Hand-over note: drive motor for the main axes of a large industrial robot

The customer builds robots and buys by tender on a five-year contract, tests samples before award and keeps spares for years afterwards. They need 5,000 AC servo motors a year. Each drives one arm joint through the customer's gearbox, with its own input pinion, holding brake and resolver.

- Duty: 4.3 N m rated, 13 N m peak, up to 5,000 rpm both ways, about 2.2 kW on a 400 V drive. Ambient air reaches 45 °C, with no fan or coolant in the arm.
- Cogging under 0.1 N m, because the robot follows slow paths.
- With power off, the brake holds at least 6.5 N m. It is released by 24 V DC.
- Bearings: 20,000 hours at rated torque and a mean of 3,000 rpm.
- Room: 135 mm square round the shaft, and 190 mm behind the mounting face. Leads may hang out further.
- Mass: 9 kg at most, as one fitter lifts it into a raised arm.
- Gearbox side: 65 H7 bore, 8 mm deep; four M6 threads on a 135 mm circle, on the diagonals; a 2 mm O-ring of 72 mm mean diameter, to be housed in our face. The pinion has 12 straight teeth, module 1.5, 20°, profile shift +0.5, lying 31 to 49 mm ahead of the face and running in gear oil.
- Cabinet side: resolver input at 7 V, 10 kHz, and a thermistor input. The harness fixes our three plugs; the largest is 11.7 by 20.8 mm.
- IP54 when installed.
- Service staff must be able to change the brake and resolver without cutting a lead, and to pull a worn pinion.

Price aim: works cost under 280 euros.

We have turning, milling, grinding, winding, painting and assembly in house. Regular suppliers cover castings, forgings, profiles, sheet metal, stampings, plastics, rubber, gears, springs, sintered parts and heat treatment.

**Design reasoning**

**What the joint asks of the motor**

Peak torque at the pinion's 9 mm pitch radius gives 13 / 0.009 = 1,444 N along the pitch line, or 1,540 N across the flank at 20°. At rated torque it is 508 N. This force acts 40 mm ahead of the mounting face, so it sizes the shaft, front bearing and flange. Power is 4.3 N m × 524 rad/s = 2.25 kW.

**1. Permanent magnets, to stay inside 190 mm**

The stator bore is 64 mm and the stack 59.85 mm long. Rated torque then needs a gap shear of 4.3 / (2π × 0.032² × 0.05985) = 11 kPa. An induction motor is cheaper in material, but without a fan I would trust it with about half of that. It would need some 60 mm more stack, and the body would pass 190 mm. Magnets win.

Twelve slots and eight poles allow one coil on each tooth, with short end turns. At 5,000 rpm the field runs at 333 Hz, so the sheets are 0.35 mm thick. Each coil has 40 turns of 0.8 mm wire, and four in series make a phase. I estimate 1.1 N m per ampere and 345 V between lines at top speed, which leaves the 400 V drive some room.

**2. Smooth at crawling speed**

Twelve slots and eight poles cog 24 times a turn, every 15°. The rotor is therefore three packs, each keyed by a different notch, so that the magnet rows step by 5°. One lamination serves all three. A magnet weighs 11 g and pulls outward with 0.011 × 0.0285 × 524² = 86 N at 5,000 rpm. It is bonded, and a glass band backs up the bond. The running gap is 0.8 mm.

**3. A sawn profile between castings**

A die-cast body would need a core 103 mm deep. Even 1° of draft costs 1.8 mm a side, all to be bored away. An extruded 6063-T6 tube has no draft and brings its cooling grooves with it. Their floors lie on a radius of about 59.7 mm, which leaves 6.7 mm of wall over the 106 mm stator bore.

The flange, rear shield and rear housing have pockets, bosses and windows. I put a die at 40,000 euros, or 1.60 euros a piece over 25,000 motors; milling a flange from a block would cost many times that. The 280 euro aim decides for A380 die castings, machined mainly at their seats and holes.

The stator is shrunk into the housing with 0.095 to 0.235 mm of interference. A 3 mm pin stands in a closed pocket in case the fit lets go.

**4. A separate pinion**

Teeth cut on the shaft itself would end 5 mm from its 24.8 mm nose. A 50 mm hob needs about 14 mm to run out there. So the pinion is its own piece, case-hardened, with a 13 mm shank pressed into the shaft. At the loosest fit, 0.012 mm, the plain seat carries about 23 N m at a friction of 0.12, and a knurl adds to that. An M8 thread in its end takes a puller.

The weakest section is the 12.4 mm groove at the shank's shoulder: 1,540 N × 15 mm / 187 mm³ = 123 MPa. The shaft's front ring groove sees 50 MPa. Notch factors of 2 and 5 make both about 250 MPa, half of the 500 or so that these steels bear in reversed bending.

**5. The front bearing takes the teeth**

The bearings stand 89 mm apart and the load hangs 51.5 mm ahead of the front one. That bearing carries 1.58 times the tooth force: 803 N rated, 2,430 N peak. A 6205, rated at 14 kN, gives (14,000 / 803)³ million turns, about 29,000 hours at 3,000 rpm and a steady force. A 6004 at the rear slides against a wave spring, so heat does not load the pair endwise.

Aluminium grows away from a steel bearing. Both therefore sit in pressed steel liners.

**6. Two friction faces behind the rear bearing**

The brake lies at the dry end. Six springs of 85 N clamp the disc at a mean radius of 29 mm: 2 × 0.35 × 510 × 0.029 = 10.4 N m. A single face would give 5.2 N m, short of the 6.5 asked. The body is 86 mm across, which leaves 6.5 mm beside it for leads. Three spacers set the 0.2 mm air gap, so the brake is closed and tested as a unit.

**7. Leads that never need cutting**

The windows in the shield and rear housing are at least 13 mm wide, and the lid's slot is 36 × 13 mm, so plugs pass with their leads on. A grommet in two halves closes round the leads afterwards. Two clips hold all nine leads before a service loop. The resolver sits last on the shaft, where a spring clamp lets it be turned to zero. O-rings, a foam gasket, bonded screw seals and a double-lip shaft seal close the motor.

**Making**

- Housing: extruded, sawn, bored, tapped, painted.
- Flange, shield, rear housing: die-cast with 0.7 mm stock, turned, drilled, painted.
- Laminations: M270-35A, stamped and bonded in the die.
- Insulators, wedges, link ring: moulded in PBT-GF30. Slot liners: die-cut PET.
- Shaft: turned, seal track hardened, seats ground. Pinion: 16MnCr5, hobbed, tapped, hardened with the thread masked, shank ground.
- Liners: C45 tube, turned and ground. Balance rings: turned brass.
- Brake: S235 body turned and milled, S235 plates blanked and ground, spacers turned, disc pressed in bakelite, C45 hub turned and broached, springs coiled.
- Lid: stamped DX51D. Gasket: die-cut foam. Grommet: moulded NBR. Resolver clamp: stamped 301.
- Bought: bearings, seals, magnets, brake coil, resolver, thermistors, plugs, clips, keys and screws.

**Assembly**

1. Insulate and wind the stator, fit thermistors and link ring, varnish.
2. Heat the housing to 180 °C, drop the stator in and pin it.
3. Build the rotor, press in the pinion, balance, press on the rear bearing.
4. Press the liner into the flange and grind its bore there, then fit front bearing, rotor, shaft ring and seal.
5. Guide the housing over the rotor and screw it to the flange.
6. Add the shield, the closed brake, then the brake hub by hand.
7. Add the rear housing and resolver; zero and clamp.
8. Fix earth lead and clips, pass the plugs through the lid, button in the grommet, close and test.

Service follows steps 8 to 6 backwards.

**Check against the brief**

- Torque, speed and power: to be tested. Rated current is 3.9 A in 0.50 mm² of wire, or 7.8 A/mm², which is high without a fan. The open brake adds 23 W, and narrow grooves cool less than their area suggests. Copper and brake give some 80 W, to which iron, seal and bearings add; still air at 45 °C takes about 50 W off 0.09 m² at 90 °C. The flange must pass the rest, so a heat balance is due, with the gearbox's temperature from the buyer; if it fails, the stack must grow into the 22 mm still free, as far as the 9 kg allow: each millimetre adds some 65 g.
- Cogging: to be tested; I expect about 0.03 N m.
- Brake: missed with a contaminated disc, to be tested with a clean one. It meets 6.5 N m down to a friction of 0.22. A contaminated disc at 0.17 holds only 5.0. Curing that by springs takes 6.5 / (2 × 0.17 × 0.029) = 659 N, more than the hot magnet pulls, so the robot's drive must instead load the shut brake with 6.5 N m once a day, the arm's weight included, and, if it slips, lower the arm onto a rest and leave it there until the brake is changed. The buyer's control has to take this in. Hot, on low voltage and worn to a 0.3 mm gap, I estimate 590 N of magnet pull against 500 N of springs, which is a thin margin: the parts' limits allow 0.32 mm when new, so spacers must be matched to each armature and disc. The shut brake also lets the shaft rock about half a degree.
- Bearing life: not shown. Unground teeth add 10 to 30% to the force, which cuts 29,000 hours to between 22,000 and 13,000. Past 13%, the teeth must be ground or the front bearing enlarged. The grease's life at up to 90 °C is to be worked out and tested.
- Room: met, 120 mm square and 167.2 mm to the lid's screw heads, of 135 and 190.
- Mass: met on my estimate of 7.7 kg, of 9.
- Gearbox and cabinet connections: met, with a 65 h7 pilot 7 mm long, M6 holes on 135 mm, an O-ring groove on 72 mm, teeth 31 to 49 mm ahead, a 7 V, 10 kHz resolver and thermistors. The teeth are not ground after hardening, so noise is to be tested.
- IP54: to be tested.
- Service without cutting leads: met, as the largest plug, 11.7 × 20.8 mm, passes windows and slot.
- Pulling the pinion: to be tested. At the tightest fit, 0.048 mm, it takes 4 × 23 N m / 6.5 mm = 14 kN, plus the knurl's hold, which is more than an M5 screw should carry. The thread is therefore M8: should friction reach 0.2, the seat takes 14 × 0.2 / 0.12 = 23.3 kN, or 637 MPa on 36.6 mm². In a straight pull a 12.9 screw bears 970 MPa, or 35.5 kN, which leaves 12 kN for the knurl, whose hold is to be measured. To spare the front bearing, the service sheet must have the puller stand on the shaft's nose, by way of a split plate in the 5 mm gap behind the teeth, which are as good as flush with the nose.
- Cost: not costed, which must be done before release. The extruded housing, the die castings and the shared laminations serve it.
- Stator fit: the smallest pack in the largest bore lets go at about 97 °C; the pin then holds it, with slight play. If the heat balance shows such heat, the packs must be held to closer limits.

The daily brake test is no part of the model that follows and has yet to be agreed with the buyer. It holds up the model's release.

design.py (build123d, millimetres) builds the pieces and their assembly, and ends with product, the parts list, where each made piece names the folder of its shop programs. Its other words: bodies: what moves as one, the first standing still; joins: how the copies of a body hold; joints: a tree, each at 0 in the pose drawn; stops: copies that meet at the end of a range; springs: their two ends; cables: drawn only; order: each copy with the way it comes from, and how far; show: about six seconds of the product at work; part_of: the larger machine; in_place: wound, tied or threaded where it sits; yearly: how many are made in a year; spec: the ratings, loads, sizes and flows of such a product; drives: what moves each axis; tolerances: datums, sizes and fits that matter, by piece. Part 1 of 3:

FILE: design.py
"""Robot joint AC servo motor: 12 slots, 8 poles, 400 V, 4.3 N m, with input pinion, holding brake and resolver.

Every piece is drawn with Z along the shaft, pointing to the rear, and Y up. Sizes that end in _AT are
distances behind the mounting face. Outlines of turned pieces are lists of (radius, z).
"""
import functools
import math

from build123d import *


# ---- frame
FRAME = 120
RIB_R, RIB_XY, TUBE_R, COVE_R = 8, (29, 52), 59.5, 10
GROOVE_W, GROOVE_EDGE_R = 2, 0.4
GROOVES = ((13, 1.5), (17, 2.5), (21, 4), (25, 5.5))  # distance from the middle of a side, depth
HOUSING_AT, SHIELD_AT, REAR_AT, END_AT = 14, 117, 129, 165
HOUSING_L, SHIELD_L, REAR_L = SHIELD_AT - HOUSING_AT, REAR_AT - SHIELD_AT, END_AT - REAR_AT
TIE_XY, TIE_L, NOTCH_W = (31.5, 54), 20, 10  # the eight M5 screws that tie flange and shield to the housing
TIE_THREAD, TIE_DRILL = 16, 19
DOWEL_D, DOWEL_L, DOWEL_DEPTH, DOWEL_PLAY = 3, 10, 5.5, 0.1  # a dowel only clocks its joint, and leaves the centring to the spigot
DOWEL_XY, REAR_DOWEL_XY = (0, -56.3), (22, -56)
STOCK, DRAFT, CORE_DRAFT, PIN_DRAFT, CAST_R = 0.7, 1, 2.5, 1.5, 1.5  # die castings: machining stock, drafts, inside corners
RIB_CORE_D, RIM_CORE_R, RIM_CORE_W, RIM_CORE_DEPTH = 8, 56.2, 3.4, 8  # pockets that keep the walls even
FLANGE_CORE_SPANS, SHIELD_CORE_SPANS = ((-21, -5), (5, 24), (36, 54)), ((-21, -5), (5, 21), (36, 54))  # degrees from the middle of a side
LEAD_IN, SPIGOT_PLAY, PILOT_PLAY = 0.5, 0.02, 0.03  # spigots H7/j6, drawn home by their screws: each centres within 0.022, and together they keep the resolver within 0.07
CORD, CORD_GROOVE_W, CORD_GROOVE_DEPTH, CORD_LAND = 1.5, 2, 1.2, 1.5  # O-rings, squeezed 20%
SEAL_RING = (4.5, 7, 1)  # bonded seal for M4: bore, outside, thickness
CLEAR = {3: 3.4, 4: 4.5, 5: 5.5, 6: 6.6}
PITCH = {3: 0.5, 4: 0.7, 5: 0.8, 8: 1.25}
DRILL_POINT = 140

# ---- front flange; its face mates with the gearbox: pilot 65 h7, four M6 on a 135 circle
EAR_T, EAR_D, EAR_CORNER_R, EAR_BLEND_R = 8, 151, 8, 3
MOUNT_PCD, SPOT_D, SPOT_AT = 135, 13, 7.5
PILOT_D, PILOT_L, PILOT_CHAMFER = 65, 7, 1
FACE_GROOVE_D, FACE_GROOVE_W, FACE_GROOVE_DEPTH = 72, 2.6, 1.5  # takes the gearbox's 2 mm O-ring
FLANGE_NOTCH_DEPTH = 7
FRONT_SPIGOT_D, FRONT_SPIGOT_L = 104, 6
FLANGE_WEB, FLANGE_ROOM_D, FLANGE_HUB_D, FLANGE_HUB_AT, FLANGE_BORE = 4.5, 98, 66, 18.5, 44
FLANGE_RIBS, FLANGE_RIB_W, FLANGE_RIB_AT = 8, 4, 12
SEAL_ID, SEAL_D, SEAL_W, SEAL_AT, GARTER_D = 25, 52, 7, -6, 1.8  # DIN 3760 AS

# ---- bearings and DIN 471 / 472 rings
FRONT_BEARING, FRONT_BEARING_AT = (25, 52, 15, 33.6), 4  # 6205: bore, outside, width, inner ring
REAR_BEARING, REAR_BEARING_AT = (20, 42, 12, 27), 94.5  # 6004
BEARING_GRIP, BALL = 0.004, 0.14  # a ball's radius is this share of outside less bore
BORE_RING = (55, 2, 2.15, 4.2)  # groove diameter, thickness, groove width, radial width
SHAFT_RING = (23.9, 1.2, 1.3, 3)
HUB_RING = (16.2, 1, 1.1, 2.3)
WAVES, WAVE_D, WAVE_ID, WAVE_T, WAVE_H, WAVE_SQUEEZE = 4, 41.5, 34.7, 0.46, 2, 0.2
LINER_D, LINER_L, LINER_GRIP, LINER_PLAY = 47, 14, 0.08, 0.04  # 0.05 of the grip is left at 90 C; fitting closes the bore by 0.03
LINER_RELIEF_W, LINER_RELIEF_RAMP = 5.5, 1  # the seat's foot is relieved: the shield's stiff web and floor stand clear of the liner, so that the bearing slides in it
FRONT_LINER_D, FRONT_LINER_L, FRONT_LINER_GRIP, FRONT_SEAT_GRIP = 58, 19.5, 0.09, 0.01  # 0.05 of the grip is left at 90 C; the bearing's seat is M6

# ---- stator
SHEET, SHEETS = 0.35, 171
STACK_AT, STACK_L = 29, SHEET * SHEETS
STACK_END = STACK_AT + STACK_L
STATOR_D, STATOR_BORE, STATOR_SHRINK = 106, 64, 0.18  # shrunk in at 180 C; at 90 C the largest H7 bore still grips this pack by 0.06, and the smallest by 0.01
SLOTS, TOOTH_W, SHOE_R, YOKE_R, SLOT_MOUTH = 12, 9, 33.8, 45, 3  # the winding needle is 2 wide
HALF_SLOT = 180 / SLOTS
STACK_NOTCH_W, STACK_NOTCH_DEPTH, PIN_SHEETS = 3.5, 3.7, range(21, 36)  # only these sheets have their notch below: a closed pocket, with play all round, for the stator's pin
STATOR_PIN_AT, STATOR_PIN_SUNK = STACK_AT + SHEET * (PIN_SHEETS.start + PIN_SHEETS.stop) / 2, 0.2
PEG_PCD, PEG_HOLE_D, PEG_L, PEG_EAR_D = 97, 2.5, 3, 5
PAPER_T, PAPER_R, PAPER_PLAY, PAPER_PROUD = 0.25, 0.25, 0.02, 3  # slot liners stand out of the stack by their creepage distance
WEDGE_T, WEDGE_STEM_T, WEDGE_PLAY = 0.8, 1.1, 0.2
CAP_H, CAP_R, CAP_WALL, CHEEK_H, CHEEK_T, MOULD_DRAFT, MOULD_PLAY = 4.5, 1.5, 2, 8.5, 1.5, 0.5, 0.05
COIL_BUILD = 3.3  # four layers of ten turns leave 2.5 for the needle between two coils
LANE_R, LANE_W, WIDE_LANE_W, LANE_WALL, LANE_DEPTH, LANE_WINDOW = 35.6, 1.5, 3, 1, 2, 13  # link ring: its first channel; degrees to each side of a coil
LEAD_R, SOCKET_D, SOCKET_W, SOCKET_H, RING_PEG_D = 45, 2.6, 5, 7, 3
PHASE_ANGLES, PTC_ANGLES, PTC_SIZE = (240, 270, 300), (30, 0, -30), (2.2, 6, 1.8)

# ---- rotor
POLES, MAGNET_ROWS, MAGNET_W, MAGNET_D, ROTOR_D = 8, 3, 19, 61.8, 62.4
PACK_SHEETS = SHEETS // MAGNET_ROWS
SKEW = 360 / math.lcm(SLOTS, POLES) / MAGNET_ROWS  # 5 degrees from row to row cut the cogging from 0.8 to 0.03 N m
CORE_NOTCHES = (225 + SKEW, 0, 135 - SKEW)  # each pack takes the key in another of its three notches
CORE_AF, CORE_BORE, CORE_GRIP, CORE_RIB_H, GLUE = 53, 30, 0.04, 1.2, 0.05
CORE_HOLE_D, CORE_HOLE_PCD = 6, 42
CORE_KEY_W, CORE_KEY_L, CORE_KEY_DEPTH, CORE_NOTCH_W, CORE_NOTCH_DEPTH = 4, 56, 2.5, 4.1, 1.8  # DIN 6885 A
BALANCE_D, BALANCE_T, BALANCE_GRIP = 60, 4, 0.07  # 0.045 of the grip is left at 120 C

# ---- pinion and shaft
MODULE, TEETH, SHIFT, PRESSURE_ANGLE, BACKLASH = 1.5, 12, 0.5, 20, 0.08  # the teeth are hobbed and hardened, but not ground
TOPPING = 0.1  # in modules; leaves the tips 0.6 wide, so that they do not chip when hard
TIP_D, ROOT_D = MODULE * (TEETH + 2 + 2 * SHIFT - 2 * TOPPING), MODULE * (TEETH - 2.5 + 2 * SHIFT)
PINION_AT, PINION_W, PINION_NECK_D, TOOTH_CHAMFER = -49, 18, 15.5, 0.8
NOSE_AT, NOSE_D, NOSE_L, NOSE_RAMP, NECK_D = -26, 24.8, 12, 1.5, 23
SEAL_LEAD_IN_D, SEAL_LEAD_IN_L, TRACK_PLAY = 22.5, 2.5, 0.05  # DIN 3760: the lips ride up 25 degrees onto nose and track; the bearing passes the track
SHANK_D, SHANK_L, SHANK_GRIP, KNURL_L = 13, 22, 0.035, 5
SOCKET_DEPTH, PULLER_THREAD, PULLER_DRILL = 24, 10, 15
COLLAR_D, SHOULDER_D, BRAKE_NECK_D, HUB_SEAT_D = 33, 25, 19.5, 17
HUB_PLAY, RESOLVER_PLAY = 0.05, 0.02
RELIEF_W, NARROW_RELIEF_W, RELIEF_DEPTH = 2, 1.1, 0.3
TAIL_THREAD, TAIL_PITCH, TAIL_AT, CENTRE_D = 10, 1, 162.5, 3

# ---- rear shield
SHIELD_NOTCH_DEPTH, SHIELD_NOTCH_SLANT = 6, 30
SHIELD_SPIGOT_L, SHIELD_WEB, SHIELD_ROOM_D, SHIELD_HUB_D = 11, 4, 99, 56
REAR_SPIGOT_D, REAR_SPIGOT_L = 110, 5.5
BOSS_D, BRAKE_BOSS_H = 9, 3
WINDOW_R, WINDOW_W, SHIELD_WINDOW = 41, 14, (236, 304)  # 13 wide at its narrowest: the plugs, 11.7 thick, pass with their leads on

# ---- brake: 8 N m, released by 24 V
BRAKE_AT, BRAKE_D, BRAKE_L, BRAKE_BORE, BRAKE_PILOT_D, BRAKE_PILOT_L = 111, 86, 17, 28, 34, 2
BRAKE_PCD, BRAKE_SCREW_ANGLE, BRAKE_SCREW_L, BRAKE_MOUNT_L = 76, 30, 20, 25  # three screws close the brake, three between them mount it
BRAKE_LEAD_ANGLE, BRAKE_LEAD_W, BRAKE_LEAD_DEPTH = 315, 5, 7
POCKET_ID, POCKET_D, POCKET_DEPTH, POTTING = 44, 66, 12, 0.2
SPRINGS, SPRING_D, SPRING_WIRE, SPRING_COILS, SPRING_FREE = 6, 7, 1.3, 7, 18
SPRING_HOLE_D, SPRING_HOLE_DEPTH = 7.3, 14
AIR_GAP, ARMATURE_T, DISC_T, COVER_T, PLATE_BORE = 0.2, 4.8, 4, 2.8, 32
SPRING_L = SPRING_HOLE_DEPTH + AIR_GAP
SPACER_D, SPACER_BORE, SPACER_L, SPACER_PLAY = 8, 4.2, AIR_GAP + ARMATURE_T + DISC_T, 0.25
SPACER_SEAT_D, SPACER_SEAT_DEPTH, SPACER_SPIGOT_D, SPACER_SPIGOT_L = 6, 3, 5.9, 2.5
POLE_AT = BRAKE_AT + BRAKE_L
ARMATURE_AT, COVER_AT = POLE_AT + AIR_GAP, POLE_AT + SPACER_L
DISC_D, LINING_ID, LINING_H, DISC_PLAY = 66, 50, 0.4, 0.06  # the shaft rocks half a degree in the shut brake
DISC_RELIEF_D, DISC_RELIEF_PCD = 4, 33  # the hub bears close to the hexagon's corners, and round reliefs keep these from cracking
HUB_AT, HUB_L, HUB_NECK_D, HUB_NECK_L, HUB_AF, HUB_D = 122, 16, 26, 8, 27, 30.8
KEY_W, KEY_L, KEY_DEPTH, HUB_KEYWAY = 5, 12, 3, 2.3  # DIN 6885 A

# ---- rear housing
REAR_DRAFT, REAR_EDGE_R, SEAM = 0.7, 1, 0.4
PANEL_L, PANEL_H, PANEL_R, PANEL_Z, PANEL_FLOOR = 28, 42, 13, 19, 59.3  # a shallow panel on one side
WALL_Z, WALL_T, WELL_INSET, LID_SEAT_INSET, LEDGE_Z = 14, 3.5, 5.8, 2.6, 33.5
REAR_SCREW_XY, REAR_SCREW_L, REAR_SCREW_Z, REAR_CBORE_D = (28.5, 51.5), 20, 11, 7.6
REAR_WINDOW = (252, 298)
SIDE_BOSS_R, SIDE_SPOT_D, SIDE_WEB_L = 49.5, 10, 8  # bosses for the earth screw and the clips, tied to the wall
EARTH_ANGLE, LUG_ANGLE, LUG_T, LUG_L, WASHER_T = 195, 70, 0.8, 14, 0.5
POWER_CLIP, SIGNAL_CLIP, CLIP_REACH, CLIP_W, CLIP_T = (165, 5), (15, 4), 8.5, 9, 0.8  # angle and bore; each squeezes its bundle by a tenth

# ---- resolver, size 21
RESOLVER_AT, RESOLVER_D, RESOLVER_L, RESOLVER_BORE, RESOLVER_ROTOR_D, RESOLVER_GAP = 141, 52, 16, 12.7, 30, 0.4
SERVO_D, SERVO_T, SERVO_Z, SERVO_PROUD = 56, 2, 8, 0.3  # its flange, which stands proud of the pads and bends the clamp
RESOLVER_HUB_D = 62
SERVO_SEAT_Z = RESOLVER_AT + SERVO_Z - REAR_AT
PAD_Z = SERVO_SEAT_Z + SERVO_T - SERVO_PROUD
WALL_AT, PAD_AT = REAR_AT + WALL_Z, REAR_AT + PAD_Z
CLAMP_PCD, CLAMP_ANGLE, CLAMP_EAR_D, CLAMP_T = 66, 90, 8, 0.8
CLAMP_TOE_R, CLAMP_RELIEF_W, CLAMP_RELIEF_ANGLE = 26.3, 4.6, 20

# ---- lid and leads
LID_T, LID_PLAY, LID_PCD, LID_THREAD, LID_DRILL = 1.5, 0.3, 98, 8, 11
GASKET_T, GASKET_W = 1.5, 3.2  # closed-cell foam, squeezed by a third: the lid seats on four bonded seals, which sit in the gasket
LID_AT = REAR_AT + LEDGE_Z + SEAL_RING[2]
GROMMET_Y, GROMMET_L, GROMMET_W = 44, 36, 13  # its slot passes the plugs, so that the lid comes off with no lead cut
GROMMET_LIP, GROMMET_LIP_T, GROMMET_LIP_SLOPE = 1.2, 2, 40
GROMMET_TIGHT, GROMMET_NIP, LEAD_SQUEEZE = 0.8, 0.1, 0.12
POWER_WIRE, BRAKE_WIRE, PTC_WIRE, SIGNAL_WIRE, LINK_WIRE = 2.4, 1.4, 1.3, 2.4, 1.1
LEADS = {  # place along the grommet's split, diameter of the lead
    "earth": (-13.5, POWER_WIRE), "W": (-9.7, POWER_WIRE), "V": (-5.9, POWER_WIRE), "U": (-2.1, POWER_WIRE), "PTC 1": (1.4, PTC_WIRE), "PTC 2": (4.2, PTC_WIRE),
    "brake +": (7, BRAKE_WIRE), "brake -": (9.8, BRAKE_WIRE), "resolver": (13.5, SIGNAL_WIRE)}
PLUG_PITCH, PLUG_BACK_L, PLUG_SILO_L, PLUG_SILO_D = 5.08, 11, 11, 4.4  # crimp contacts in silos
SIGNAL_PLUG = (11, 7, 10)  # width, height, length
POWER_PLUG_PLACE = Pos(-10.5, 43, 180) * Rot(12, -22, 0)
BRAKE_PLUG_PLACE = Pos(6, 42.5, 186) * Rot(13, -20, 0)
SIGNAL_PLUG_PLACE = Pos(18, 51, 180) * Rot(-50, 30, 0) * Rot(0, 0, 90)

# ---- limits of the press fits, and of the faces that set the brake's air gap
JOURNAL_K5 = [0.002, 0.011]  # ISO 286, over the bearing's bore
STATOR_LIMITS, CORE_LIMITS, SOCKET_LIMITS = [-0.05, 0.055], [-0.04, 0.025], [-0.007, 0.018]  # the pinion's socket is reamed H7, and may close as the track is hardened
GAP_FACE_BAND = 0.02  # plus or minus, on each face of spacer, armature and friction disc

LOW = (Align.CENTER, Align.CENTER, Align.MIN)
CUT = Mode.SUBTRACT
FAR = 90  # a radius outside every piece


# ---------------------------------------------------------------- places and sketches
def rise(run, angle):
    return run * math.tan(math.radians(angle))


def polar(radius, angle):
    return radius * math.cos(math.radians(angle)), radius * math.sin(math.radians(angle))


def circle_of(diameter, count, start=0):
    return [polar(diameter / 2, start + 360 * k / count) for k in range(count)]


def four(x, y):
    return [(x, y), (-x, y), (-x, -y), (x, -y)]


FRONT_TIES = [(-TIE_XY[0], TIE_XY[1]), (-TIE_XY[1], -TIE_XY[0]), (TIE_XY[0], -TIE_XY[1]), (TIE_XY[1], TIE_XY[0])]
FRONT_NOTCHES = list(zip(FRONT_TIES, (90, 180, 270, 0)))
REAR_TIES = four(TIE_XY[1], TIE_XY[0])
REAR_NOTCHES = list(zip(REAR_TIES, (SHIELD_NOTCH_SLANT, 180 - SHIELD_NOTCH_SLANT, 180 + SHIELD_NOTCH_SLANT, -SHIELD_NOTCH_SLANT)))
FREE_RIBS = [(RIB_XY[0], RIB_XY[1]), (-RIB_XY[1], RIB_XY[0]), (-RIB_XY[0], -RIB_XY[1]), (RIB_XY[1], -RIB_XY[0])]
FLANGE_CORES, SHIELD_CORES = ([(side + a, side + b) for side in (0, 90, 180, 270) for a, b in spans] for spans in (FLANGE_CORE_SPANS, SHIELD_CORE_SPANS))
MOUNT_HOLES = circle_of(MOUNT_PCD, 4, 45)
REAR_SCREWS = four(*REAR_SCREW_XY)
BRAKE_SCREWS = circle_of(BRAKE_PCD, 3, BRAKE_SCREW_ANGLE)
BRAKE_MOUNTS = circle_of(BRAKE_PCD, 3, BRAKE_SCREW_ANGLE + 60)
SPRING_PLACES = circle_of(BRAKE_PCD, SPRINGS, BRAKE_SCREW_ANGLE + 30)
CLAMP_SCREWS = circle_of(CLAMP_PCD, 3, CLAMP_ANGLE)
LID_SCREWS = circle_of(LID_PCD, 4, 45)
SIDE_BOSSES = EARTH_XY, POWER_CLIP_XY, SIGNAL_CLIP_XY = [polar(SIDE_BOSS_R, a) for a in (EARTH_ANGLE, POWER_CLIP[0], SIGNAL_CLIP[0])]
PEGS = circle_of(PEG_PCD, 2)
TOOTH_ANGLES = [360 * k / SLOTS for k in range(SLOTS)]
POLE_ANGLES = [360 * k / POLES for k in range(POLES)]


def outline(corners, plane=Plane.XZ):
    """A polygon, by default as half a section for revolving; a third number rounds its corner."""
    with BuildSketch() as sketch:
        with BuildLine():
            Polyline(*[c[:2] for c in corners], close=True)
        make_face()
        for corner in corners:
            if len(corner) > 2:
                fillet(sketch.vertices().sort_by_distance((*corner[:2], 0))[0], corner[2])
    face = sketch.face()
    return plane * (face if face.normal_at().Z > 0 else -face)


def frame_outline(z=0, inset=0):
    """The motor's section: a tube, four flat sides and eight screw ribs."""
    across, wide, rib = FRAME - 2 * inset, 2 * (RIB_XY[0] + RIB_R - inset), RIB_R - inset
    with BuildSketch(Plane.XY.offset(z)) as sketch:
        Circle(TUBE_R - inset)
        RectangleRounded(across, wide, rib)
        RectangleRounded(wide, across, rib)
        fillet([v for v in sketch.vertices() if abs(math.hypot(v.X, v.Y) - TUBE_R + inset) < 0.01], COVE_R + inset)
    return sketch.sketch


def drafted_frame(z0, z1, draft, inset=0):
    """The two sections of a casting that narrows from z0 to z1."""
    return [frame_outline(z0, inset), frame_outline(z1, inset + rise(abs(z1 - z0), draft))]


def discs(places, diameter, z):
    with BuildSketch(Plane.XY.offset(z)) as sketch:
        with Locations(*places):
            Circle(diameter / 2)
    return sketch.sketch


def notches(places, width, z, length=10):
    """Round-ended slots from each place out through the rim, in the direction given with it."""
    with BuildSketch(Plane.XY.offset(z)) as sketch:
        with Locations(*[Pos(*xy) * Rot(0, 0, angle) * Pos(length / 2, 0) for xy, angle in places]):
            SlotCenterToCenter(length, width)
    return sketch.sketch


def curved_slots(spans, radius, width, z):
    """Round-ended slots about the axis, each from one angle to another."""
    with BuildSketch(Plane.XY.offset(z)) as sketch:
        for start, end in spans:
            with BuildLine(mode=Mode.PRIVATE) as middle:
                CenterArc((0, 0), radius, start, end - start)
            SlotArc(middle.edge(), width)
    return sketch.sketch


def cored(sketch, depth, draft):
    """What pins or blades of the die leave: drafted, with rounded ends."""
    with BuildPart() as cores:
        extrude(sketch, depth, taper=draft)
        fillet(cores.edges().group_by(Axis.Z)[-1 if depth > 0 else 0], CAST_R / 2)
    return cores.part


def standing(half_width, height):
    """Half the section of a cast rib or boss, with its draft and the blend at its foot."""
    foot = half_width + 2 * CAST_R
    return outline([(0, -1), (foot, -1), (foot, 0), (half_width, 0, CAST_R), (half_width - rise(height, CORE_DRAFT), height), (0, height)])


def boss(height):
    with BuildPart() as part:
        revolve(standing(BOSS_D / 2, height), Axis.Z)
    return part.part


def blind_hole(diameter, depth, pilot, pilot_depth, mouth=0.3):
    """A tapped or reamed hole down from z = 0, with its chamfer, and the drilled pilot and its point below."""
    r, p = diameter / 2, pilot / 2
    with BuildPart() as hole:
        top = [(r + mouth, 0), (r, -mouth)] if mouth else [(r, 0)]
        step = [(r, -depth), (p, -depth)] if p < r else []
        revolve(outline([(0, 0), *top, *step, (p, -pilot_depth), (0, -pilot_depth - rise(p, 90 - DRILL_POINT / 2))]), Axis.Z)
    return hole.part


def dowel_hole():
    return blind_hole(DOWEL_D, DOWEL_DEPTH, DOWEL_D - 0.1, DOWEL_DEPTH + 1)


def loose_dowel_hole():
    return blind_hole(DOWEL_D + DOWEL_PLAY, DOWEL_DEPTH, DOWEL_D + DOWEL_PLAY, DOWEL_DEPTH)


def from_front(places, z):
    return Locations(*[Pos(*xy, z) * Rot(180, 0, 0) for xy in places])


def from_rear(places, z):
    return Locations(*[Pos(*xy, z) for xy in places])


def ring_section(bore, outside, length, chamfer=LEAD_IN):
    a, b, c = bore / 2, outside / 2, chamfer
    return [(a + c, 0), (b - c, 0), (b, c), (b, length - c), (b - c, length), (a + c, length), (a, length - c), (a, c)]


def spigot(bore, foot, length, inner):
    """A spigot for that bore, from its end face (length is signed) over the lead-in to its foot and shoulder."""
    r, way = (bore - SPIGOT_PLAY) / 2, math.copysign(1, length)
    return [(inner, foot + length), (r - LEAD_IN, foot + length), (r, foot + length - way), (r, foot), (FAR, foot)]


def cord_groove(bore, foot, way):
    """The O-ring groove of a spigot: its floor radius and its two flanks."""
    return bore / 2 - CORD_GROOVE_DEPTH, *sorted(foot + way * z for z in (CORD_LAND, CORD_LAND + CORD_GROOVE_W))


def groove_section(groove, open_to):
    floor, z0, z1 = groove
    return outline([(floor, z0), (open_to, z0), (open_to, z1), (floor, z1)])


def beyond(contour, z):
    """What a lathe takes off: all between a contour and the plane at z."""
    return outline([*contour, (contour[-1][0], z), (contour[0][0], z)])


# ---------------------------------------------------------------- front flange (z = 0: mounting face)
BORE_RING_AT = FRONT_BEARING_AT + FRONT_BEARING[2]
PILOT_R, SEAL_R, SEAT_R = (PILOT_D - PILOT_PLAY / 2) / 2, SEAL_D / 2, FRONT_LINER_D / 2
FLANGE_FRONT = [(FLANGE_BORE / 2, -PILOT_L), (PILOT_R - PILOT_CHAMFER, -PILOT_L), (PILOT_R, PILOT_CHAMFER - PILOT_L), (PILOT_R, 0), (FAR, 0)]
FLANGE_SEAL_SEAT = [(SEAL_R + LEAD_IN, -PILOT_L), (SEAL_R, SEAL_AT), (SEAL_R, SEAL_AT + SEAL_W), (FLANGE_BORE / 2, SEAL_AT + SEAL_W), (FLANGE_BORE / 2, FRONT_BEARING_AT)]
FLANGE_REAR = spigot(FRONT_SPIGOT_D, HOUSING_AT, FRONT_SPIGOT_L, FLANGE_ROOM_D / 2 - 2)
FLANGE_LINER_SEAT = [(FLANGE_HUB_D / 2 + 1, FLANGE_HUB_AT), (SEAT_R + LEAD_IN, FLANGE_HUB_AT), (SEAT_R, FLANGE_HUB_AT - LEAD_IN),
                       (SEAT_R, FRONT_BEARING_AT), (FLANGE_BORE / 2 - 1, FRONT_BEARING_AT)]
FLANGE_CORD = cord_groove(FRONT_SPIGOT_D, HOUSING_AT, 1)


def flange_notch_cores():
    return cored(notches(FRONT_NOTCHES, NOTCH_W - STOCK, -STOCK), FLANGE_NOTCH_DEPTH + STOCK / 2, CORE_DRAFT)


@functools.cache
def flange_casting():
    front, rear, spigot_end, hub_end = -PILOT_L - STOCK, HOUSING_AT + STOCK, HOUSING_AT + FRONT_SPIGOT_L + STOCK, FLANGE_HUB_AT + STOCK
    room, hub, land = FLANGE_ROOM_D / 2, FLANGE_HUB_D / 2, FRONT_BEARING_AT + STOCK
    with BuildPart() as casting:
        # ears blended into the frame's section, trimmed to the square
        with Locations((0, 0, -STOCK)):
            Cylinder(FAR, EAR_T + STOCK, align=LOW)
        loft(drafted_frame(EAR_T, rear, DRAFT, -0.1), ruled=True)
        fillet(casting.faces().filter_by(Plane.XY).sort_by(Axis.Z)[1].inner_wires()[0].edges(), EAR_BLEND_R)
        with BuildSketch(Plane.XY.offset(-STOCK)) as square:
            Rectangle(FRAME, FRAME)
            Circle(EAR_D / 2, mode=Mode.INTERSECT)
            fillet(square.vertices(), EAR_CORNER_R)
        extrude(amount=rear + 1, taper=DRAFT, mode=Mode.INTERSECT)
        # pilot, spigot and bearing hub
        revolve(outline([(0, front), (PILOT_R + STOCK / 2, front), (PILOT_R + STOCK, -STOCK, STOCK), (PILOT_R + 4, -STOCK), (PILOT_R + 4, 0), (0, 0)]), Axis.Z)
        revolve(outline([(0, EAR_T), (FRONT_SPIGOT_D / 2 + 2, EAR_T), (FRONT_SPIGOT_D / 2 + 2, rear), (FRONT_SPIGOT_D / 2 + STOCK, rear, STOCK),
                         (FRONT_SPIGOT_D / 2 + STOCK / 2, spigot_end), (hub + 2, spigot_end), (hub + 2, hub_end), (0, hub_end)]), Axis.Z)
        # room for the end turns, with ribs
        deep = spigot_end - FLANGE_WEB
        revolve(outline([(hub, FLANGE_WEB, CAST_R), (room, FLANGE_WEB, CAST_R), (room + rise(deep, CORE_DRAFT), spigot_end), (hub - rise(deep, CORE_DRAFT), spigot_end)]), Axis.Z, mode=CUT)
        half_rib = extrude(standing(FLANGE_RIB_W / 2, FLANGE_RIB_AT - FLANGE_WEB), (room - hub) / 2 + 2, both=True, mode=Mode.PRIVATE)
        with Locations((0, 0, FLANGE_WEB)):
            with PolarLocations((hub + room) / 2, FLANGE_RIBS):
                add([half_rib.rotate(Axis.Z, 90), half_rib.rotate(Axis.Z, -90)])
        # cored bore and screw notches
        revolve(outline([(0, front), (SEAL_R - STOCK / 2, front), (SEAL_R - STOCK, SEAL_AT + SEAL_W - STOCK, STOCK), (FLANGE_BORE / 2 - STOCK / 2, SEAL_AT + SEAL_W - STOCK),
                         (FLANGE_BORE / 2 - STOCK, land), (SEAT_R - 1.5 * STOCK, land, CAST_R), (SEAT_R - STOCK / 2, hub_end), (0, hub_end)]), Axis.Z, mode=CUT)
        add(flange_notch_cores(), mode=CUT)
        add(cored(discs(FREE_RIBS, RIB_CORE_D, rear), FLANGE_WEB - rear, CORE_DRAFT), mode=CUT)
        extrude(discs(FRONT_TIES, CLEAR[5] - 0.4, rear), FLANGE_NOTCH_DEPTH - STOCK / 2 - rear, taper=CORE_DRAFT, mode=CUT)
        add(cored(curved_slots(FLANGE_CORES, RIM_CORE_R, RIM_CORE_W, rear), FLANGE_WEB - rear, CORE_DRAFT), mode=CUT)
    return casting.part


def make_front_flange():
    with BuildPart() as flange:
        add(flange_casting())
        revolve(beyond(FLANGE_FRONT, -20), Axis.Z, mode=CUT)
        revolve(outline([(0, -PILOT_L), *FLANGE_SEAL_SEAT, (0, FRONT_BEARING_AT)]), Axis.Z, mode=CUT)
        revolve(beyond(FLANGE_REAR, 30), Axis.Z, mode=CUT)
        revolve(beyond(FLANGE_LINER_SEAT, 30), Axis.Z, mode=CUT)
        revolve(groove_section(FLANGE_CORD, FRONT_SPIGOT_D / 2), Axis.Z, mode=CUT)
        with BuildSketch():
            Circle((FACE_GROOVE_D + FACE_GROOVE_W) / 2)
            Circle((FACE_GROOVE_D - FACE_GROOVE_W) / 2, mode=CUT)
        extrude(amount=FACE_GROOVE_DEPTH, mode=CUT)
        extrude(notches(FRONT_NOTCHES, NOTCH_W, 0), FLANGE_NOTCH_DEPTH, mode=CUT)
        extrude(discs(FRONT_TIES, CLEAR[5], 0), HOUSING_AT, mode=CUT)
        with from_front(MOUNT_HOLES, 0):
            CounterSinkHole(CLEAR[6] / 2, CLEAR[6] / 2 + LEAD_IN, HOUSING_AT, 90)
        extrude(discs(MOUNT_HOLES, SPOT_D, SPOT_AT), HOUSING_AT, mode=CUT)
        with from_rear([DOWEL_XY], HOUSING_AT):
            add(loose_dowel_hole(), mode=CUT)
    return flange.part


FRONT_LINER_BORE = FRONT_BEARING[1] - FRONT_SEAT_GRIP
BORE_RING_GROOVE = (BORE_RING[0] / 2, FRONT_BEARING[2], FRONT_BEARING[2] + BORE_RING[2])


def make_front_liner():
    """Steel grows as the bearing does, so the seat stays tight when hot."""
    with BuildPart() as liner:
        revolve(outline(ring_section(FRONT_LINER_BORE, FRONT_LINER_D + FRONT_LINER_GRIP, FRONT_LINER_L)), Axis.Z)
        revolve(groove_section(BORE_RING_GROOVE, FRONT_LINER_BORE / 2 - 1), Axis.Z, mode=CUT)
    return liner.part


# ---------------------------------------------------------------- housing (z = 0: front end)
EXTRUDED_BORE = 102
STATOR_STOP = STACK_AT - HOUSING_AT
HOUSING_BORE = [(STATOR_D / 2 + LEAD_IN, HOUSING_L), (STATOR_D / 2, HOUSING_L - 1), (STATOR_D / 2, STATOR_STOP), (FRONT_SPIGOT_D / 2, STATOR_STOP),
                (FRONT_SPIGOT_D / 2, 1), (FRONT_SPIGOT_D / 2 + LEAD_IN, 0)]


def housing_section():
    """The extruded profile: two bands of four cooling grooves on each side."""
    with BuildSketch() as sketch:
        add(frame_outline())
        for offset, depth in GROOVES:
            with PolarLocations(FRAME / 2, 4):
                with Locations((0, offset), (0, -offset)):
                    SlotOverall(2 * depth, GROOVE_W, mode=CUT)
        lips = [v for v in sketch.vertices() if max(abs(v.X), abs(v.Y)) > FRAME / 2 - 0.01 and min(abs(v.X), abs(v.Y)) < RIB_XY[0] - 1]
        fillet(lips, GROOVE_EDGE_R)
        Circle(EXTRUDED_BORE / 2, mode=CUT)
    return sketch.sketch


def make_housing():
    with BuildPart() as housing:
        extrude(housing_section(), HOUSING_L)
        revolve(outline([(0, HOUSING_L), *HOUSING_BORE, (0, 0)]), Axis.Z, mode=CUT)
        thread = blind_hole(5, TIE_THREAD, 5 - PITCH[5], TIE_DRILL, 0)
        with from_front(FRONT_TIES, 0):
            add(thread, mode=CUT)
        with from_rear(REAR_TIES, HOUSING_L):
            add(thread, mode=CUT)
        with from_front([DOWEL_XY], 0):
            add(dowel_hole(), mode=CUT)
        with from_rear([DOWEL_XY], HOUSING_L):
            add(dowel_hole(), mode=CUT)
        with Locations(Pos(0, -FRAME / 2, STATOR_PIN_AT - HOUSING_AT) * Rot(90, 0, 0)):
            CounterSinkHole(DOWEL_D / 2, DOWEL_D / 2 + 0.3, DOWEL_L, 90)
    return housing.part


# ---------------------------------------------------------------- rear shield (z = 0: its seat on the housing)
LINER_FLOOR = REAR_BEARING_AT + REAR_BEARING[2] + WAVE_H - SHIELD_AT
SHIELD_HUB_Z, BRAKE_SEAT_Z = LINER_FLOOR - LINER_L, BRAKE_AT - SHIELD_AT
BRAKE_BOSS_Z = -SHIELD_SPIGOT_L - BRAKE_BOSS_H
SHIELD_FRONT = spigot(STATOR_D, 0, -SHIELD_SPIGOT_L, SHIELD_ROOM_D / 2)[1:]
LINER_RELIEF_R, LINER_RELIEF_Z = LINER_D / 2 + RELIEF_DEPTH, LINER_FLOOR - LINER_RELIEF_W
SHIELD_LINER_SEAT = [(SHIELD_HUB_D / 2 + 1, SHIELD_HUB_Z), (LINER_D / 2 + LEAD_IN, SHIELD_HUB_Z), (LINER_D / 2, SHIELD_HUB_Z + LEAD_IN), (LINER_D / 2, LINER_RELIEF_Z),
                     (LINER_RELIEF_R, LINER_RELIEF_Z + LINER_RELIEF_RAMP), (LINER_RELIEF_R, LINER_FLOOR), (BRAKE_PILOT_D / 2, LINER_FLOOR), (BRAKE_PILOT_D / 2, BRAKE_SEAT_Z)]
SHIELD_REAR = spigot(REAR_SPIGOT_D, SHIELD_L, REAR_SPIGOT_L, SHIELD_ROOM_D / 2 - 1)
SHIELD_BRAKE_SEAT = [(BRAKE_D / 2 + 1.5, BRAKE_SEAT_Z), (BRAKE_PILOT_D / 2 + 0.3, BRAKE_SEAT_Z), (BRAKE_PILOT_D / 2, BRAKE_SEAT_Z - 0.3)]
SHIELD_CORDS = cord_groove(STATOR_D, 0, -1), cord_groove(REAR_SPIGOT_D, SHIELD_L, 1)


def shield_rim_cores():
    return cored(curved_slots(SHIELD_CORES, RIM_CORE_R, RIM_CORE_W, -STOCK), RIM_CORE_DEPTH, CORE_DRAFT)


@functools.cache
def shield_casting():
    front, floor, rear = -SHIELD_SPIGOT_L, SHIELD_WEB - SHIELD_SPIGOT_L, SHIELD_L + STOCK
    top, hub_end, pad, land = rear + REAR_SPIGOT_L, SHIELD_HUB_Z - STOCK, BRAKE_SEAT_Z + STOCK, LINER_FLOOR - STOCK
    room, hub = SHIELD_ROOM_D / 2, SHIELD_HUB_D / 2
    with BuildPart() as casting:
        loft(drafted_frame(-STOCK, rear, DRAFT), ruled=True)
        revolve(outline([(0, hub_end), (hub - rise(front - hub_end, CORE_DRAFT), hub_end), (hub, front, CAST_R), (STATOR_D / 2 + STOCK / 2, front),
                         (STATOR_D / 2 + STOCK, -STOCK, STOCK), (TUBE_R - 2, -STOCK), (TUBE_R - 2, rear), (REAR_SPIGOT_D / 2 + STOCK, rear, STOCK), (REAR_SPIGOT_D / 2 + STOCK / 2, top), (0, top)]), Axis.Z)
        with from_front(BRAKE_MOUNTS, front):
            add(boss(BRAKE_BOSS_H))
        # the brake's room with its raised seat, and the cored bearing bore
        revolve(outline([(0, top), (room + rise(top - floor, PIN_DRAFT), top), (room, floor, CAST_R), (BRAKE_D / 2 + 0.5, floor), (BRAKE_D / 2, pad), (BRAKE_PILOT_D / 2 - STOCK / 2, pad),
                         (BRAKE_PILOT_D / 2 - STOCK, land), (LINER_D / 2 - 1.4 * STOCK, land, CAST_R), (LINER_D / 2 - STOCK / 2, hub_end), (0, hub_end)]), Axis.Z, mode=CUT)
        extrude(curved_slots([SHIELD_WINDOW], WINDOW_R, WINDOW_W, pad), front - pad, taper=2 * CORE_DRAFT, mode=CUT)
        add(shield_rim_cores(), mode=CUT)
        extrude(discs(REAR_SCREWS, 3.1, rear), -RIM_CORE_DEPTH, taper=PIN_DRAFT, mode=CUT)
        add(cored(notches(REAR_NOTCHES, NOTCH_W - STOCK, rear), -SHIELD_NOTCH_DEPTH - STOCK / 2, CORE_DRAFT), mode=CUT)
    return casting.part


def make_rear_shield():
    with BuildPart() as shield:
        add(shield_casting())
        revolve(beyond(SHIELD_FRONT, -30), Axis.Z, mode=CUT)
        revolve(outline([(0, -30), (SHIELD_LINER_SEAT[0][0], -30), *SHIELD_LINER_SEAT, (0, BRAKE_SEAT_Z)]), Axis.Z, mode=CUT)
        revolve(beyond(SHIELD_REAR, 30), Axis.Z, mode=CUT)
        revolve(outline([(0, 0), (SHIELD_BRAKE_SEAT[0][0], 0), *SHIELD_BRAKE_SEAT, (0, SHIELD_BRAKE_SEAT[-1][1])]), Axis.Z, mode=CUT)
        for groove in SHIELD_CORDS:
            revolve(groove_section(groove, groove[0] + CORD_GROOVE_DEPTH), Axis.Z, mode=CUT)
        extrude(notches(REAR_NOTCHES, NOTCH_W, SHIELD_L), -SHIELD_NOTCH_DEPTH, mode=CUT)
        extrude(discs(REAR_TIES, CLEAR[5], 0), SHIELD_L, mode=CUT)
        extrude(discs(REAR_SCREWS, 4, 0), SHIELD_L, mode=CUT)
        extrude(discs(BRAKE_MOUNTS, 4, BRAKE_SEAT_Z), BRAKE_BOSS_Z - BRAKE_SEAT_Z, mode=CUT)
        with from_front([DOWEL_XY], 0):
            add(loose_dowel_hole(), mode=CUT)
        with from_rear([REAR_DOWEL_XY], SHIELD_L):
            add(dowel_hole(), mode=CUT)
    return shield.part


LINER_SECTION = ring_section(REAR_BEARING[1] + LINER_PLAY, LINER_D + LINER_GRIP, LINER_L)


def make_bearing_liner():
    with BuildPart() as liner:
        revolve(outline(LINER_SECTION), Axis.Z)
    return liner.part


# ---------------------------------------------------------------- rear housing (z = 0: its seat on the shield)
REAR_BORE_L = REAR_SPIGOT_L + 1
REAR_FRONT = [(FAR, 0), (REAR_SPIGOT_D / 2 + LEAD_IN, 0), (REAR_SPIGOT_D / 2, 1), (REAR_SPIGOT_D / 2, REAR_BORE_L), (REAR_SPIGOT_D / 2 - 2, REAR_BORE_L)]
REAR_RESOLVER_SEAT = [((CLAMP_PCD + BOSS_D) / 2, PAD_Z), (SERVO_D / 2 + 0.2, PAD_Z), (SERVO_D / 2 + 0.2, SERVO_SEAT_Z), (RESOLVER_D / 2 + LEAD_IN, SERVO_SEAT_Z),
                      (RESOLVER_D / 2, SERVO_SEAT_Z - LEAD_IN), (RESOLVER_D / 2, WALL_Z)]


def rear_housing_front_cores():
    with BuildPart() as pins:
        add(cored(discs(REAR_SCREWS, CLEAR[4] - 0.4, -STOCK), RIM_CORE_DEPTH, PIN_DRAFT))
        add(cored(discs(four(RIB_XY[1] + 0.5, RIB_XY[0] + 0.5), RIB_CORE_D - 1.5, -STOCK), WALL_Z, CORE_DRAFT))
    return pins.part


@functools.cache
def rear_housing_casting():
    floor, pad, ledge = WALL_Z + WALL_T, PAD_Z + STOCK, LEDGE_Z + STOCK
    bore, hub = REAR_SPIGOT_D / 2 - STOCK / 2, RESOLVER_HUB_D / 2
    with BuildPart() as casting:
        loft(drafted_frame(-STOCK, REAR_L, REAR_DRAFT), ruled=True)
        fillet(casting.edges().group_by(Axis.Z)[-1], REAR_EDGE_R)
        # behind the wall: the well for the leads, the lid's seat, the resolver's hub and the bosses
        well = loft(drafted_frame(ledge, floor, PIN_DRAFT, WELL_INSET), ruled=True, mode=Mode.PRIVATE)
        add(well.fillet(1, well.edges().group_by(Axis.Z)[0]), mode=CUT)
        loft(drafted_frame(REAR_L, ledge, 4 * CORE_DRAFT, LID_SEAT_INSET + STOCK / 2), ruled=True, mode=CUT)
        revolve(outline([(0, WALL_Z), (hub + 3, WALL_Z), (hub + 3, floor), (hub, floor, CAST_R), (hub - rise(pad - floor, CORE_DRAFT), pad), (0, pad)]), Axis.Z)
        with from_rear(CLAMP_SCREWS + SIDE_BOSSES, floor):
            add(boss(pad - floor))
        half_web = extrude(standing(BOSS_D / 2, pad - floor), SIDE_WEB_L / 2, both=True, mode=Mode.PRIVATE)
        with from_rear([(x + math.copysign(SIDE_WEB_L / 2, x), y) for x, y in SIDE_BOSSES], floor):
            add([half_web.rotate(Axis.Z, 90), half_web.rotate(Axis.Z, -90)])
        extrude(notches([(xy, 45 + 90 * k) for k, xy in enumerate(LID_SCREWS)], BOSS_D, floor, 3), ledge - floor, taper=PIN_DRAFT)
        # in front of it: the brake's room; through it: the resolver's bore and a window
        revolve(outline([(0, -STOCK), (bore, -STOCK), (bore - rise(WALL_Z, CORE_DRAFT), WALL_Z, CAST_R), (RESOLVER_D / 2 - STOCK, WALL_Z), (RESOLVER_D / 2 - STOCK / 2, pad), (0, pad)]), Axis.Z, mode=CUT)
        extrude(curved_slots([REAR_WINDOW], WINDOW_R, WINDOW_W, floor), -WALL_T, taper=2 * CORE_DRAFT, mode=CUT)
        add(cored(discs(REAR_SCREWS, REAR_CBORE_D - STOCK / 2, REAR_L), REAR_SCREW_Z + STOCK - REAR_L, PIN_DRAFT), mode=CUT)
        add(rear_housing_front_cores(), mode=CUT)
    return casting.part


def make_rear_housing():
    with BuildPart() as rear:
        add(rear_housing_casting())
        revolve(beyond(REAR_FRONT, -10), Axis.Z, mode=CUT)
        chamfer(rear.faces().sort_by(Axis.Z)[0].outer_wire().edges(), SEAM)
        extrude(frame_outline(LEDGE_Z, LID_SEAT_INSET), REAR_L, mode=CUT)
        with BuildSketch(Plane.XY.offset(PAD_Z)):
            Circle(RESOLVER_HUB_D / 2)
            with Locations(*CLAMP_SCREWS):
                Circle(BOSS_D / 2)
            with Locations(*SIDE_BOSSES):
                Circle(SIDE_SPOT_D / 2)
        extrude(amount=STOCK, mode=CUT)
        revolve(outline([(0, PAD_Z), *REAR_RESOLVER_SEAT[1:], (0, WALL_Z)]), Axis.Z, mode=CUT)
        extrude(discs(REAR_SCREWS, CLEAR[4], 0), REAR_L, mode=CUT)
        extrude(discs(REAR_SCREWS, REAR_CBORE_D, REAR_SCREW_Z), REAR_L, mode=CUT)
        extrude(discs(CLAMP_SCREWS, 3, WALL_Z), PAD_Z - WALL_Z, mode=CUT)
        extrude(discs(SIDE_BOSSES, 4, WALL_Z), PAD_Z - WALL_Z, mode=CUT)
        with from_rear(LID_SCREWS, LEDGE_Z):
            add(blind_hole(4, LID_THREAD, 4 - PITCH[4], LID_DRILL, 0), mode=CUT)
        with from_front([REAR_DOWEL_XY], 0):
            add(loose_dowel_hole(), mode=CUT)
        with BuildSketch(Plane.YZ.offset(-PANEL_FLOOR)):
            with Locations((0, PANEL_Z)):
                RectangleRounded(PANEL_H, PANEL_L, PANEL_R)
        extrude(amount=-2, mode=CUT)
    return rear.part


def lid_outline():
    return frame_outline(0, LID_SEAT_INSET + LID_PLAY)


def make_lid():
    with BuildPart() as lid:
        with BuildSketch():
            add(lid_outline())
            with Locations(*LID_SCREWS):
                Circle(CLEAR[4] / 2, mode=CUT)
            with Locations((0, GROMMET_Y)):
                SlotOverall(GROMMET_L, GROMMET_W, mode=CUT)
        extrude(amount=LID_T)
    return lid.part


def gasket_opening():
    with BuildSketch() as sketch:
        add(frame_outline(0, LID_SEAT_INSET + LID_PLAY + GASKET_W))
        with Locations(*LID_SCREWS):
            Circle(SEAL_RING[1] / 2 + GASKET_W, mode=CUT)
    return sketch.sketch


def make_lid_gasket():
    with BuildPart() as gasket:
        with BuildSketch():
            add(lid_outline())
            add(gasket_opening(), mode=CUT)
            with Locations(*LID_SCREWS):
                Circle(SEAL_RING[1] / 2, mode=CUT)
        extrude(amount=GASKET_T)
    return gasket.part


def make_grommet():
    """One of two halves that are laid round the finished leads and buttoned into the lid, whose slot squeezes them shut; z = 0 is the middle of the lid."""
    over, waist = GROMMET_TIGHT + 2 * GROMMET_LIP, LID_T / 2 - GROMMET_NIP
    with BuildPart() as grommet:
        with BuildSketch():
            SlotOverall(GROMMET_L + GROMMET_TIGHT, GROMMET_W + GROMMET_TIGHT)
        extrude(amount=waist)
        with BuildSketch(Plane.XY.offset(waist)):
            SlotOverall(GROMMET_L + over, GROMMET_W + over)
        extrude(amount=GROMMET_LIP_T, taper=GROMMET_LIP_SLOPE)
        mirror(about=Plane.XY)
        for x, diameter in LEADS.values():
            with Locations((x, 0)):
                Hole((1 - LEAD_SQUEEZE) * diameter / 2)
        split(bisect_by=Plane.XZ, keep=Keep.BOTTOM)
    return grommet.part


# ---------------------------------------------------------------- stator (X: along a tooth)
def shoe_edge(x, back=0):
    """The Y of the slot mouth's side at x, or of a line that stands back from it."""
    return rise(x, HALF_SLOT) - (SLOT_MOUTH / 2 + back) / math.cos(math.radians(HALF_SLOT))


def across_slot(corners):
    """The mirror image of corners on the slot's other side, in reverse order."""
    return [(*polar(math.hypot(x, y), 2 * HALF_SLOT - math.degrees(math.atan2(y, x))), *rest) for x, y, *rest in corners[::-1]]


def slot_wall(inset=0, *radius):
    """The slot between the first two teeth, from one shoe's lip round its floor to the other, drawn in by inset."""
    shoe, flank, floor = SHOE_R + inset, TOOTH_W / 2 + inset, YOKE_R - inset
    side = [(shoe, shoe_edge(SHOE_R)), (shoe, flank, *radius), (floor, flank, *radius)]
    return [*side, (floor, rise(floor, HALF_SLOT), *radius), *across_slot(side)]


def slot_corners():
    """The slot with its mouth, from inside the bore."""
    mouth = [(SHOE_R - 4, shoe_edge(SHOE_R - 4))]
    return [*mouth, *slot_wall(), *across_slot(mouth)]


def stack_notch():
    """Clocks the stack in the shrinking fixture, and takes the stator's pin."""
    with BuildSketch() as sketch:
        with Locations((0, -STATOR_D / 2)):
            RectangleRounded(STACK_NOTCH_W, 2 * STACK_NOTCH_DEPTH, 0.4)
    return sketch.sketch


def make_stator_lamination():
    with BuildPart() as lamination:
        with BuildSketch():
            Circle((STATOR_D + STATOR_SHRINK) / 2)
            Circle(STATOR_BORE / 2, mode=CUT)
            with PolarLocations(0, SLOTS):
                add(outline(slot_corners(), Plane.XY), mode=CUT)
            add(stack_notch(), mode=CUT)
            with Locations(*PEGS):
                Circle(PEG_HOLE_D / 2, mode=CUT)
        extrude(amount=SHEET)
    return lamination.part


PAPER_L, PAPER_IN = STACK_L + 2 * PAPER_PROUD, PAPER_PLAY + PAPER_T
WEDGE_IN = SHOE_R + PAPER_IN + PAPER_PLAY
COIL_IN, COIL_OUT, COIL_Y = WEDGE_IN + WEDGE_T + MOULD_PLAY, YOKE_R - PAPER_IN - PAPER_R, TOOTH_W / 2 + PAPER_IN
COIL_TOP, LINK_RING_AT, RIM_IN = STACK_END + CAP_H + COIL_BUILD, STACK_END + CHEEK_H, YOKE_R + MOULD_PLAY


def make_slot_liner():
    """Lines a slot from lip to lip in one piece; z = 0 is the middle of the stack."""
    with BuildPart() as liner:
        extrude(outline([*slot_wall(PAPER_PLAY, PAPER_R + PAPER_T), *slot_wall(PAPER_IN, PAPER_R)[::-1]], Plane.XY), PAPER_L / 2, both=True)
    return liner.part


def wedge_face(x):
    """A face of the wedge's head that lies at x behind both shoes, with X along the middle of the slot."""
    edge = Vector(x, COIL_Y + PAPER_R).rotate(Axis.Z, -HALF_SLOT)
    return [(edge.X, edge.Y), (x / math.cos(math.radians(HALF_SLOT)), 0), (edge.X, -edge.Y)]


def make_slot_wedge():
    """Pushed in after winding: its head shuts the mouth and laps the liner, its stem parts the two phases."""
    root, tip = wedge_face(WEDGE_IN + WEDGE_T / 2)[1][0], (YOKE_R - PAPER_IN - WEDGE_PLAY) / math.cos(math.radians(HALF_SLOT))
    with BuildPart() as wedge:
        extrude(outline([*wedge_face(WEDGE_IN), *wedge_face(WEDGE_IN + WEDGE_T)[::-1]], Plane.XY), PAPER_L / 2, both=True)
        with BuildSketch(Plane.YZ.offset(root)):
            Rectangle(WEDGE_STEM_T, PAPER_L)
        extrude(amount=tip - root, taper=MOULD_DRAFT)
    return wedge.part

def tooth_cap():
    """Covers one tooth's end between its liners: the cap that the wire is bent over, and a cheek that is no wider than the shoe."""
    half, bore, shoe = TOOTH_W / 2 - MOULD_PLAY, SHOE_R - CHEEK_T, SHOE_R - MOULD_PLAY
    cheek = [(bore, shoe_edge(bore, MOULD_PLAY)), (shoe, shoe_edge(shoe, MOULD_PLAY)), (shoe, half - CAP_R), (COIL_IN, half - CAP_R)]
    with BuildPart() as cap:
        with BuildSketch():
            with Locations(((shoe + RIM_IN) / 2, 0)):
                Rectangle(RIM_IN - shoe + CHEEK_T, 2 * half)
        extrude(amount=CAP_H, taper=MOULD_DRAFT)
        fillet(cap.edges().group_by(Axis.Z)[-1].filter_by(Axis.X), CAP_R)
        extrude(outline([*[(x, -y) for x, y in cheek], *cheek[::-1]], Plane.XY), CHEEK_H, taper=MOULD_DRAFT)
        with BuildSketch():
            with Locations(((COIL_IN + COIL_OUT) / 2, 0)):
                RectangleRounded(COIL_OUT - COIL_IN, 2 * (half - CAP_WALL), CAP_WALL / 2)
        extrude(amount=CAP_H - CAP_WALL, taper=2 * MOULD_DRAFT, mode=CUT)
    return cap.part


def make_tooth_insulator():
    """Lies on one end of the stack (z = 0) and covers all twelve teeth; the slot mouths stay open. Two pegs locate it."""
    with BuildPart() as insulator:
        for radius, draft, mode in ((RIM_IN + CHEEK_T, MOULD_DRAFT, Mode.ADD), (RIM_IN, -MOULD_DRAFT, CUT)):
            with BuildSketch() as rim:
                RegularPolygon(radius, SLOTS, major_radius=False, rotation=HALF_SLOT)
                fillet(rim.vertices(), 1)
            extrude(amount=CHEEK_H, taper=draft, mode=mode)
        with PolarLocations(0, SLOTS):
            add(tooth_cap())
        extrude(discs(PEGS, PEG_EAR_D, 0), CHEEK_T)
        extrude(discs(PEGS, PEG_HOLE_D - 2 * MOULD_PLAY, 0), -PEG_L, taper=3 * MOULD_DRAFT)
    return insulator.part


def make_coil():
    """z = 0 is the middle of the stack. 40 turns of 0.8 mm wire fill three quarters of this envelope"""
    wide, long = 2 * COIL_Y, STACK_L + 2 * CAP_H
    with BuildPart() as coil:
        with BuildSketch(Plane.YZ.offset(COIL_IN)):
            RectangleRounded(wide + 2 * COIL_BUILD, long + 2 * COIL_BUILD, CAP_R + COIL_BUILD)
            RectangleRounded(wide, long, CAP_R, mode=CUT)
        extrude(amount=COIL_OUT - COIL_IN)
    return coil.part


LANES = [LANE_R + k * (LANE_W + LANE_WALL) for k in range(3)]  # one for each phase
WIDE_LANE = LANES[-1] + LANE_WALL + (LANE_W + WIDE_LANE_W) / 2  # for the star point and, across from it, the thermistors
PHASE_COILS = [[a + 90 * k for k in range(4)] for a in PHASE_ANGLES]
STAR_COILS = [coils[-1] for coils in PHASE_COILS]
LINK_RING_R = LEAD_R + SOCKET_W / 2 + 0.5


def make_link_ring():
    """Lies on the rear insulator (z = 0). The coils' ends come up through its windows, are welded in the channels and to the leads in the sockets, and are potted there."""
    channels = [*zip(LANES, [LANE_W] * 3, PHASE_COILS), (WIDE_LANE, WIDE_LANE_W, [*STAR_COILS, *PTC_ANGLES])]
    bore, rim, top = LANE_R - LANE_W / 2 - LANE_WALL, WIDE_LANE + WIDE_LANE_W / 2 + LANE_WALL, LANE_WALL + LANE_DEPTH
    root = WIDE_LANE - (WIDE_LANE_W + LANE_WALL) / 2
    with BuildPart() as ring:
        revolve(outline([(bore, 0), (LINK_RING_R, 0), (LINK_RING_R, LANE_WALL), (rim, LANE_WALL), (rim, top), (bore, top)]), Axis.Z)
        for radius, width, coils in channels:
            revolve(groove_section((radius - width / 2, LANE_WALL, top), radius + width / 2), Axis.Z, mode=CUT)
            for a in coils:
                revolve(groove_section((radius - width / 2, 0, LANE_WALL), radius + width / 2).rotate(Axis.Z, a - LANE_WINDOW), Axis.Z, 2 * LANE_WINDOW, mode=CUT)
        with BuildSketch(Plane.XY.offset(LANE_WALL)):
            with Locations(*[Rot(0, 0, a) * Pos(root, 0) for a in PHASE_ANGLES]):
                RectangleRounded(LEAD_R + SOCKET_W / 2 - root, SOCKET_W, 0.4, align=(Align.MIN, Align.CENTER))
        extrude(amount=SOCKET_H - LANE_WALL, taper=MOULD_DRAFT)
        extrude(discs([polar(LEAD_R, a) for a in PHASE_ANGLES], SOCKET_D, 0), SOCKET_H, taper=-MOULD_DRAFT, mode=CUT)
        # three pegs in the corners of the insulator's rim centre and clock it
        corner = (RIM_IN - RING_PEG_D / 2) / math.cos(math.radians(HALF_SLOT))
        extrude(discs(circle_of(2 * corner, 3, 90 + HALF_SLOT), RING_PEG_D, 0), -PEG_L, taper=3 * MOULD_DRAFT)
    return ring.part


def make_thermistor():
    with BuildPart() as bead:
        Box(*PTC_SIZE, align=LOW)
        fillet(bead.edges().group_by(Axis.Z)[-1].filter_by(Axis.Y), PTC_SIZE[2] / 2)
    return bead.part


# ---------------------------------------------------------------- shaft (z = 0: mounting face) and pinion
JOURNAL_R, REAR_JOURNAL_R = (FRONT_BEARING[0] + BEARING_GRIP) / 2, (REAR_BEARING[0] + BEARING_GRIP) / 2
CORE_SEAT_R, HUB_SEAT_R, RESOLVER_SEAT_R = (CORE_BORE + CORE_GRIP) / 2, (HUB_SEAT_D - HUB_PLAY) / 2, (RESOLVER_BORE - RESOLVER_PLAY) / 2
TRACK_R, TRACK_AT, JOURNAL_AT = (SEAL_ID - TRACK_PLAY) / 2, SEAL_AT + 0.2, FRONT_BEARING_AT - SHAFT_RING[2] / 2
COLLAR_AT, CORE_SEAT_AT = BORE_RING_AT, STACK_AT
CORE_SEAT_END, REAR_JOURNAL_END, THREAD_AT = STACK_END + BALANCE_T + 0.8, REAR_BEARING_AT + REAR_BEARING[2] + 1, RESOLVER_AT + RESOLVER_L - 2
CENTRE_DEPTH = CENTRE_D / 2 / math.tan(math.radians(30))
SHAFT_FRONT = [(SEAL_LEAD_IN_D / 2, NOSE_AT), (NOSE_D / 2, NOSE_AT + SEAL_LEAD_IN_L), (NOSE_D / 2, NOSE_AT + NOSE_L), (NECK_D / 2, NOSE_AT + NOSE_L + NOSE_RAMP),
               (NECK_D / 2, TRACK_AT - SEAL_LEAD_IN_L), (TRACK_R, TRACK_AT), (TRACK_R, JOURNAL_AT), (JOURNAL_R, JOURNAL_AT), (JOURNAL_R, COLLAR_AT),
               (COLLAR_D / 2 - LEAD_IN, COLLAR_AT), (COLLAR_D / 2, COLLAR_AT + LEAD_IN)]
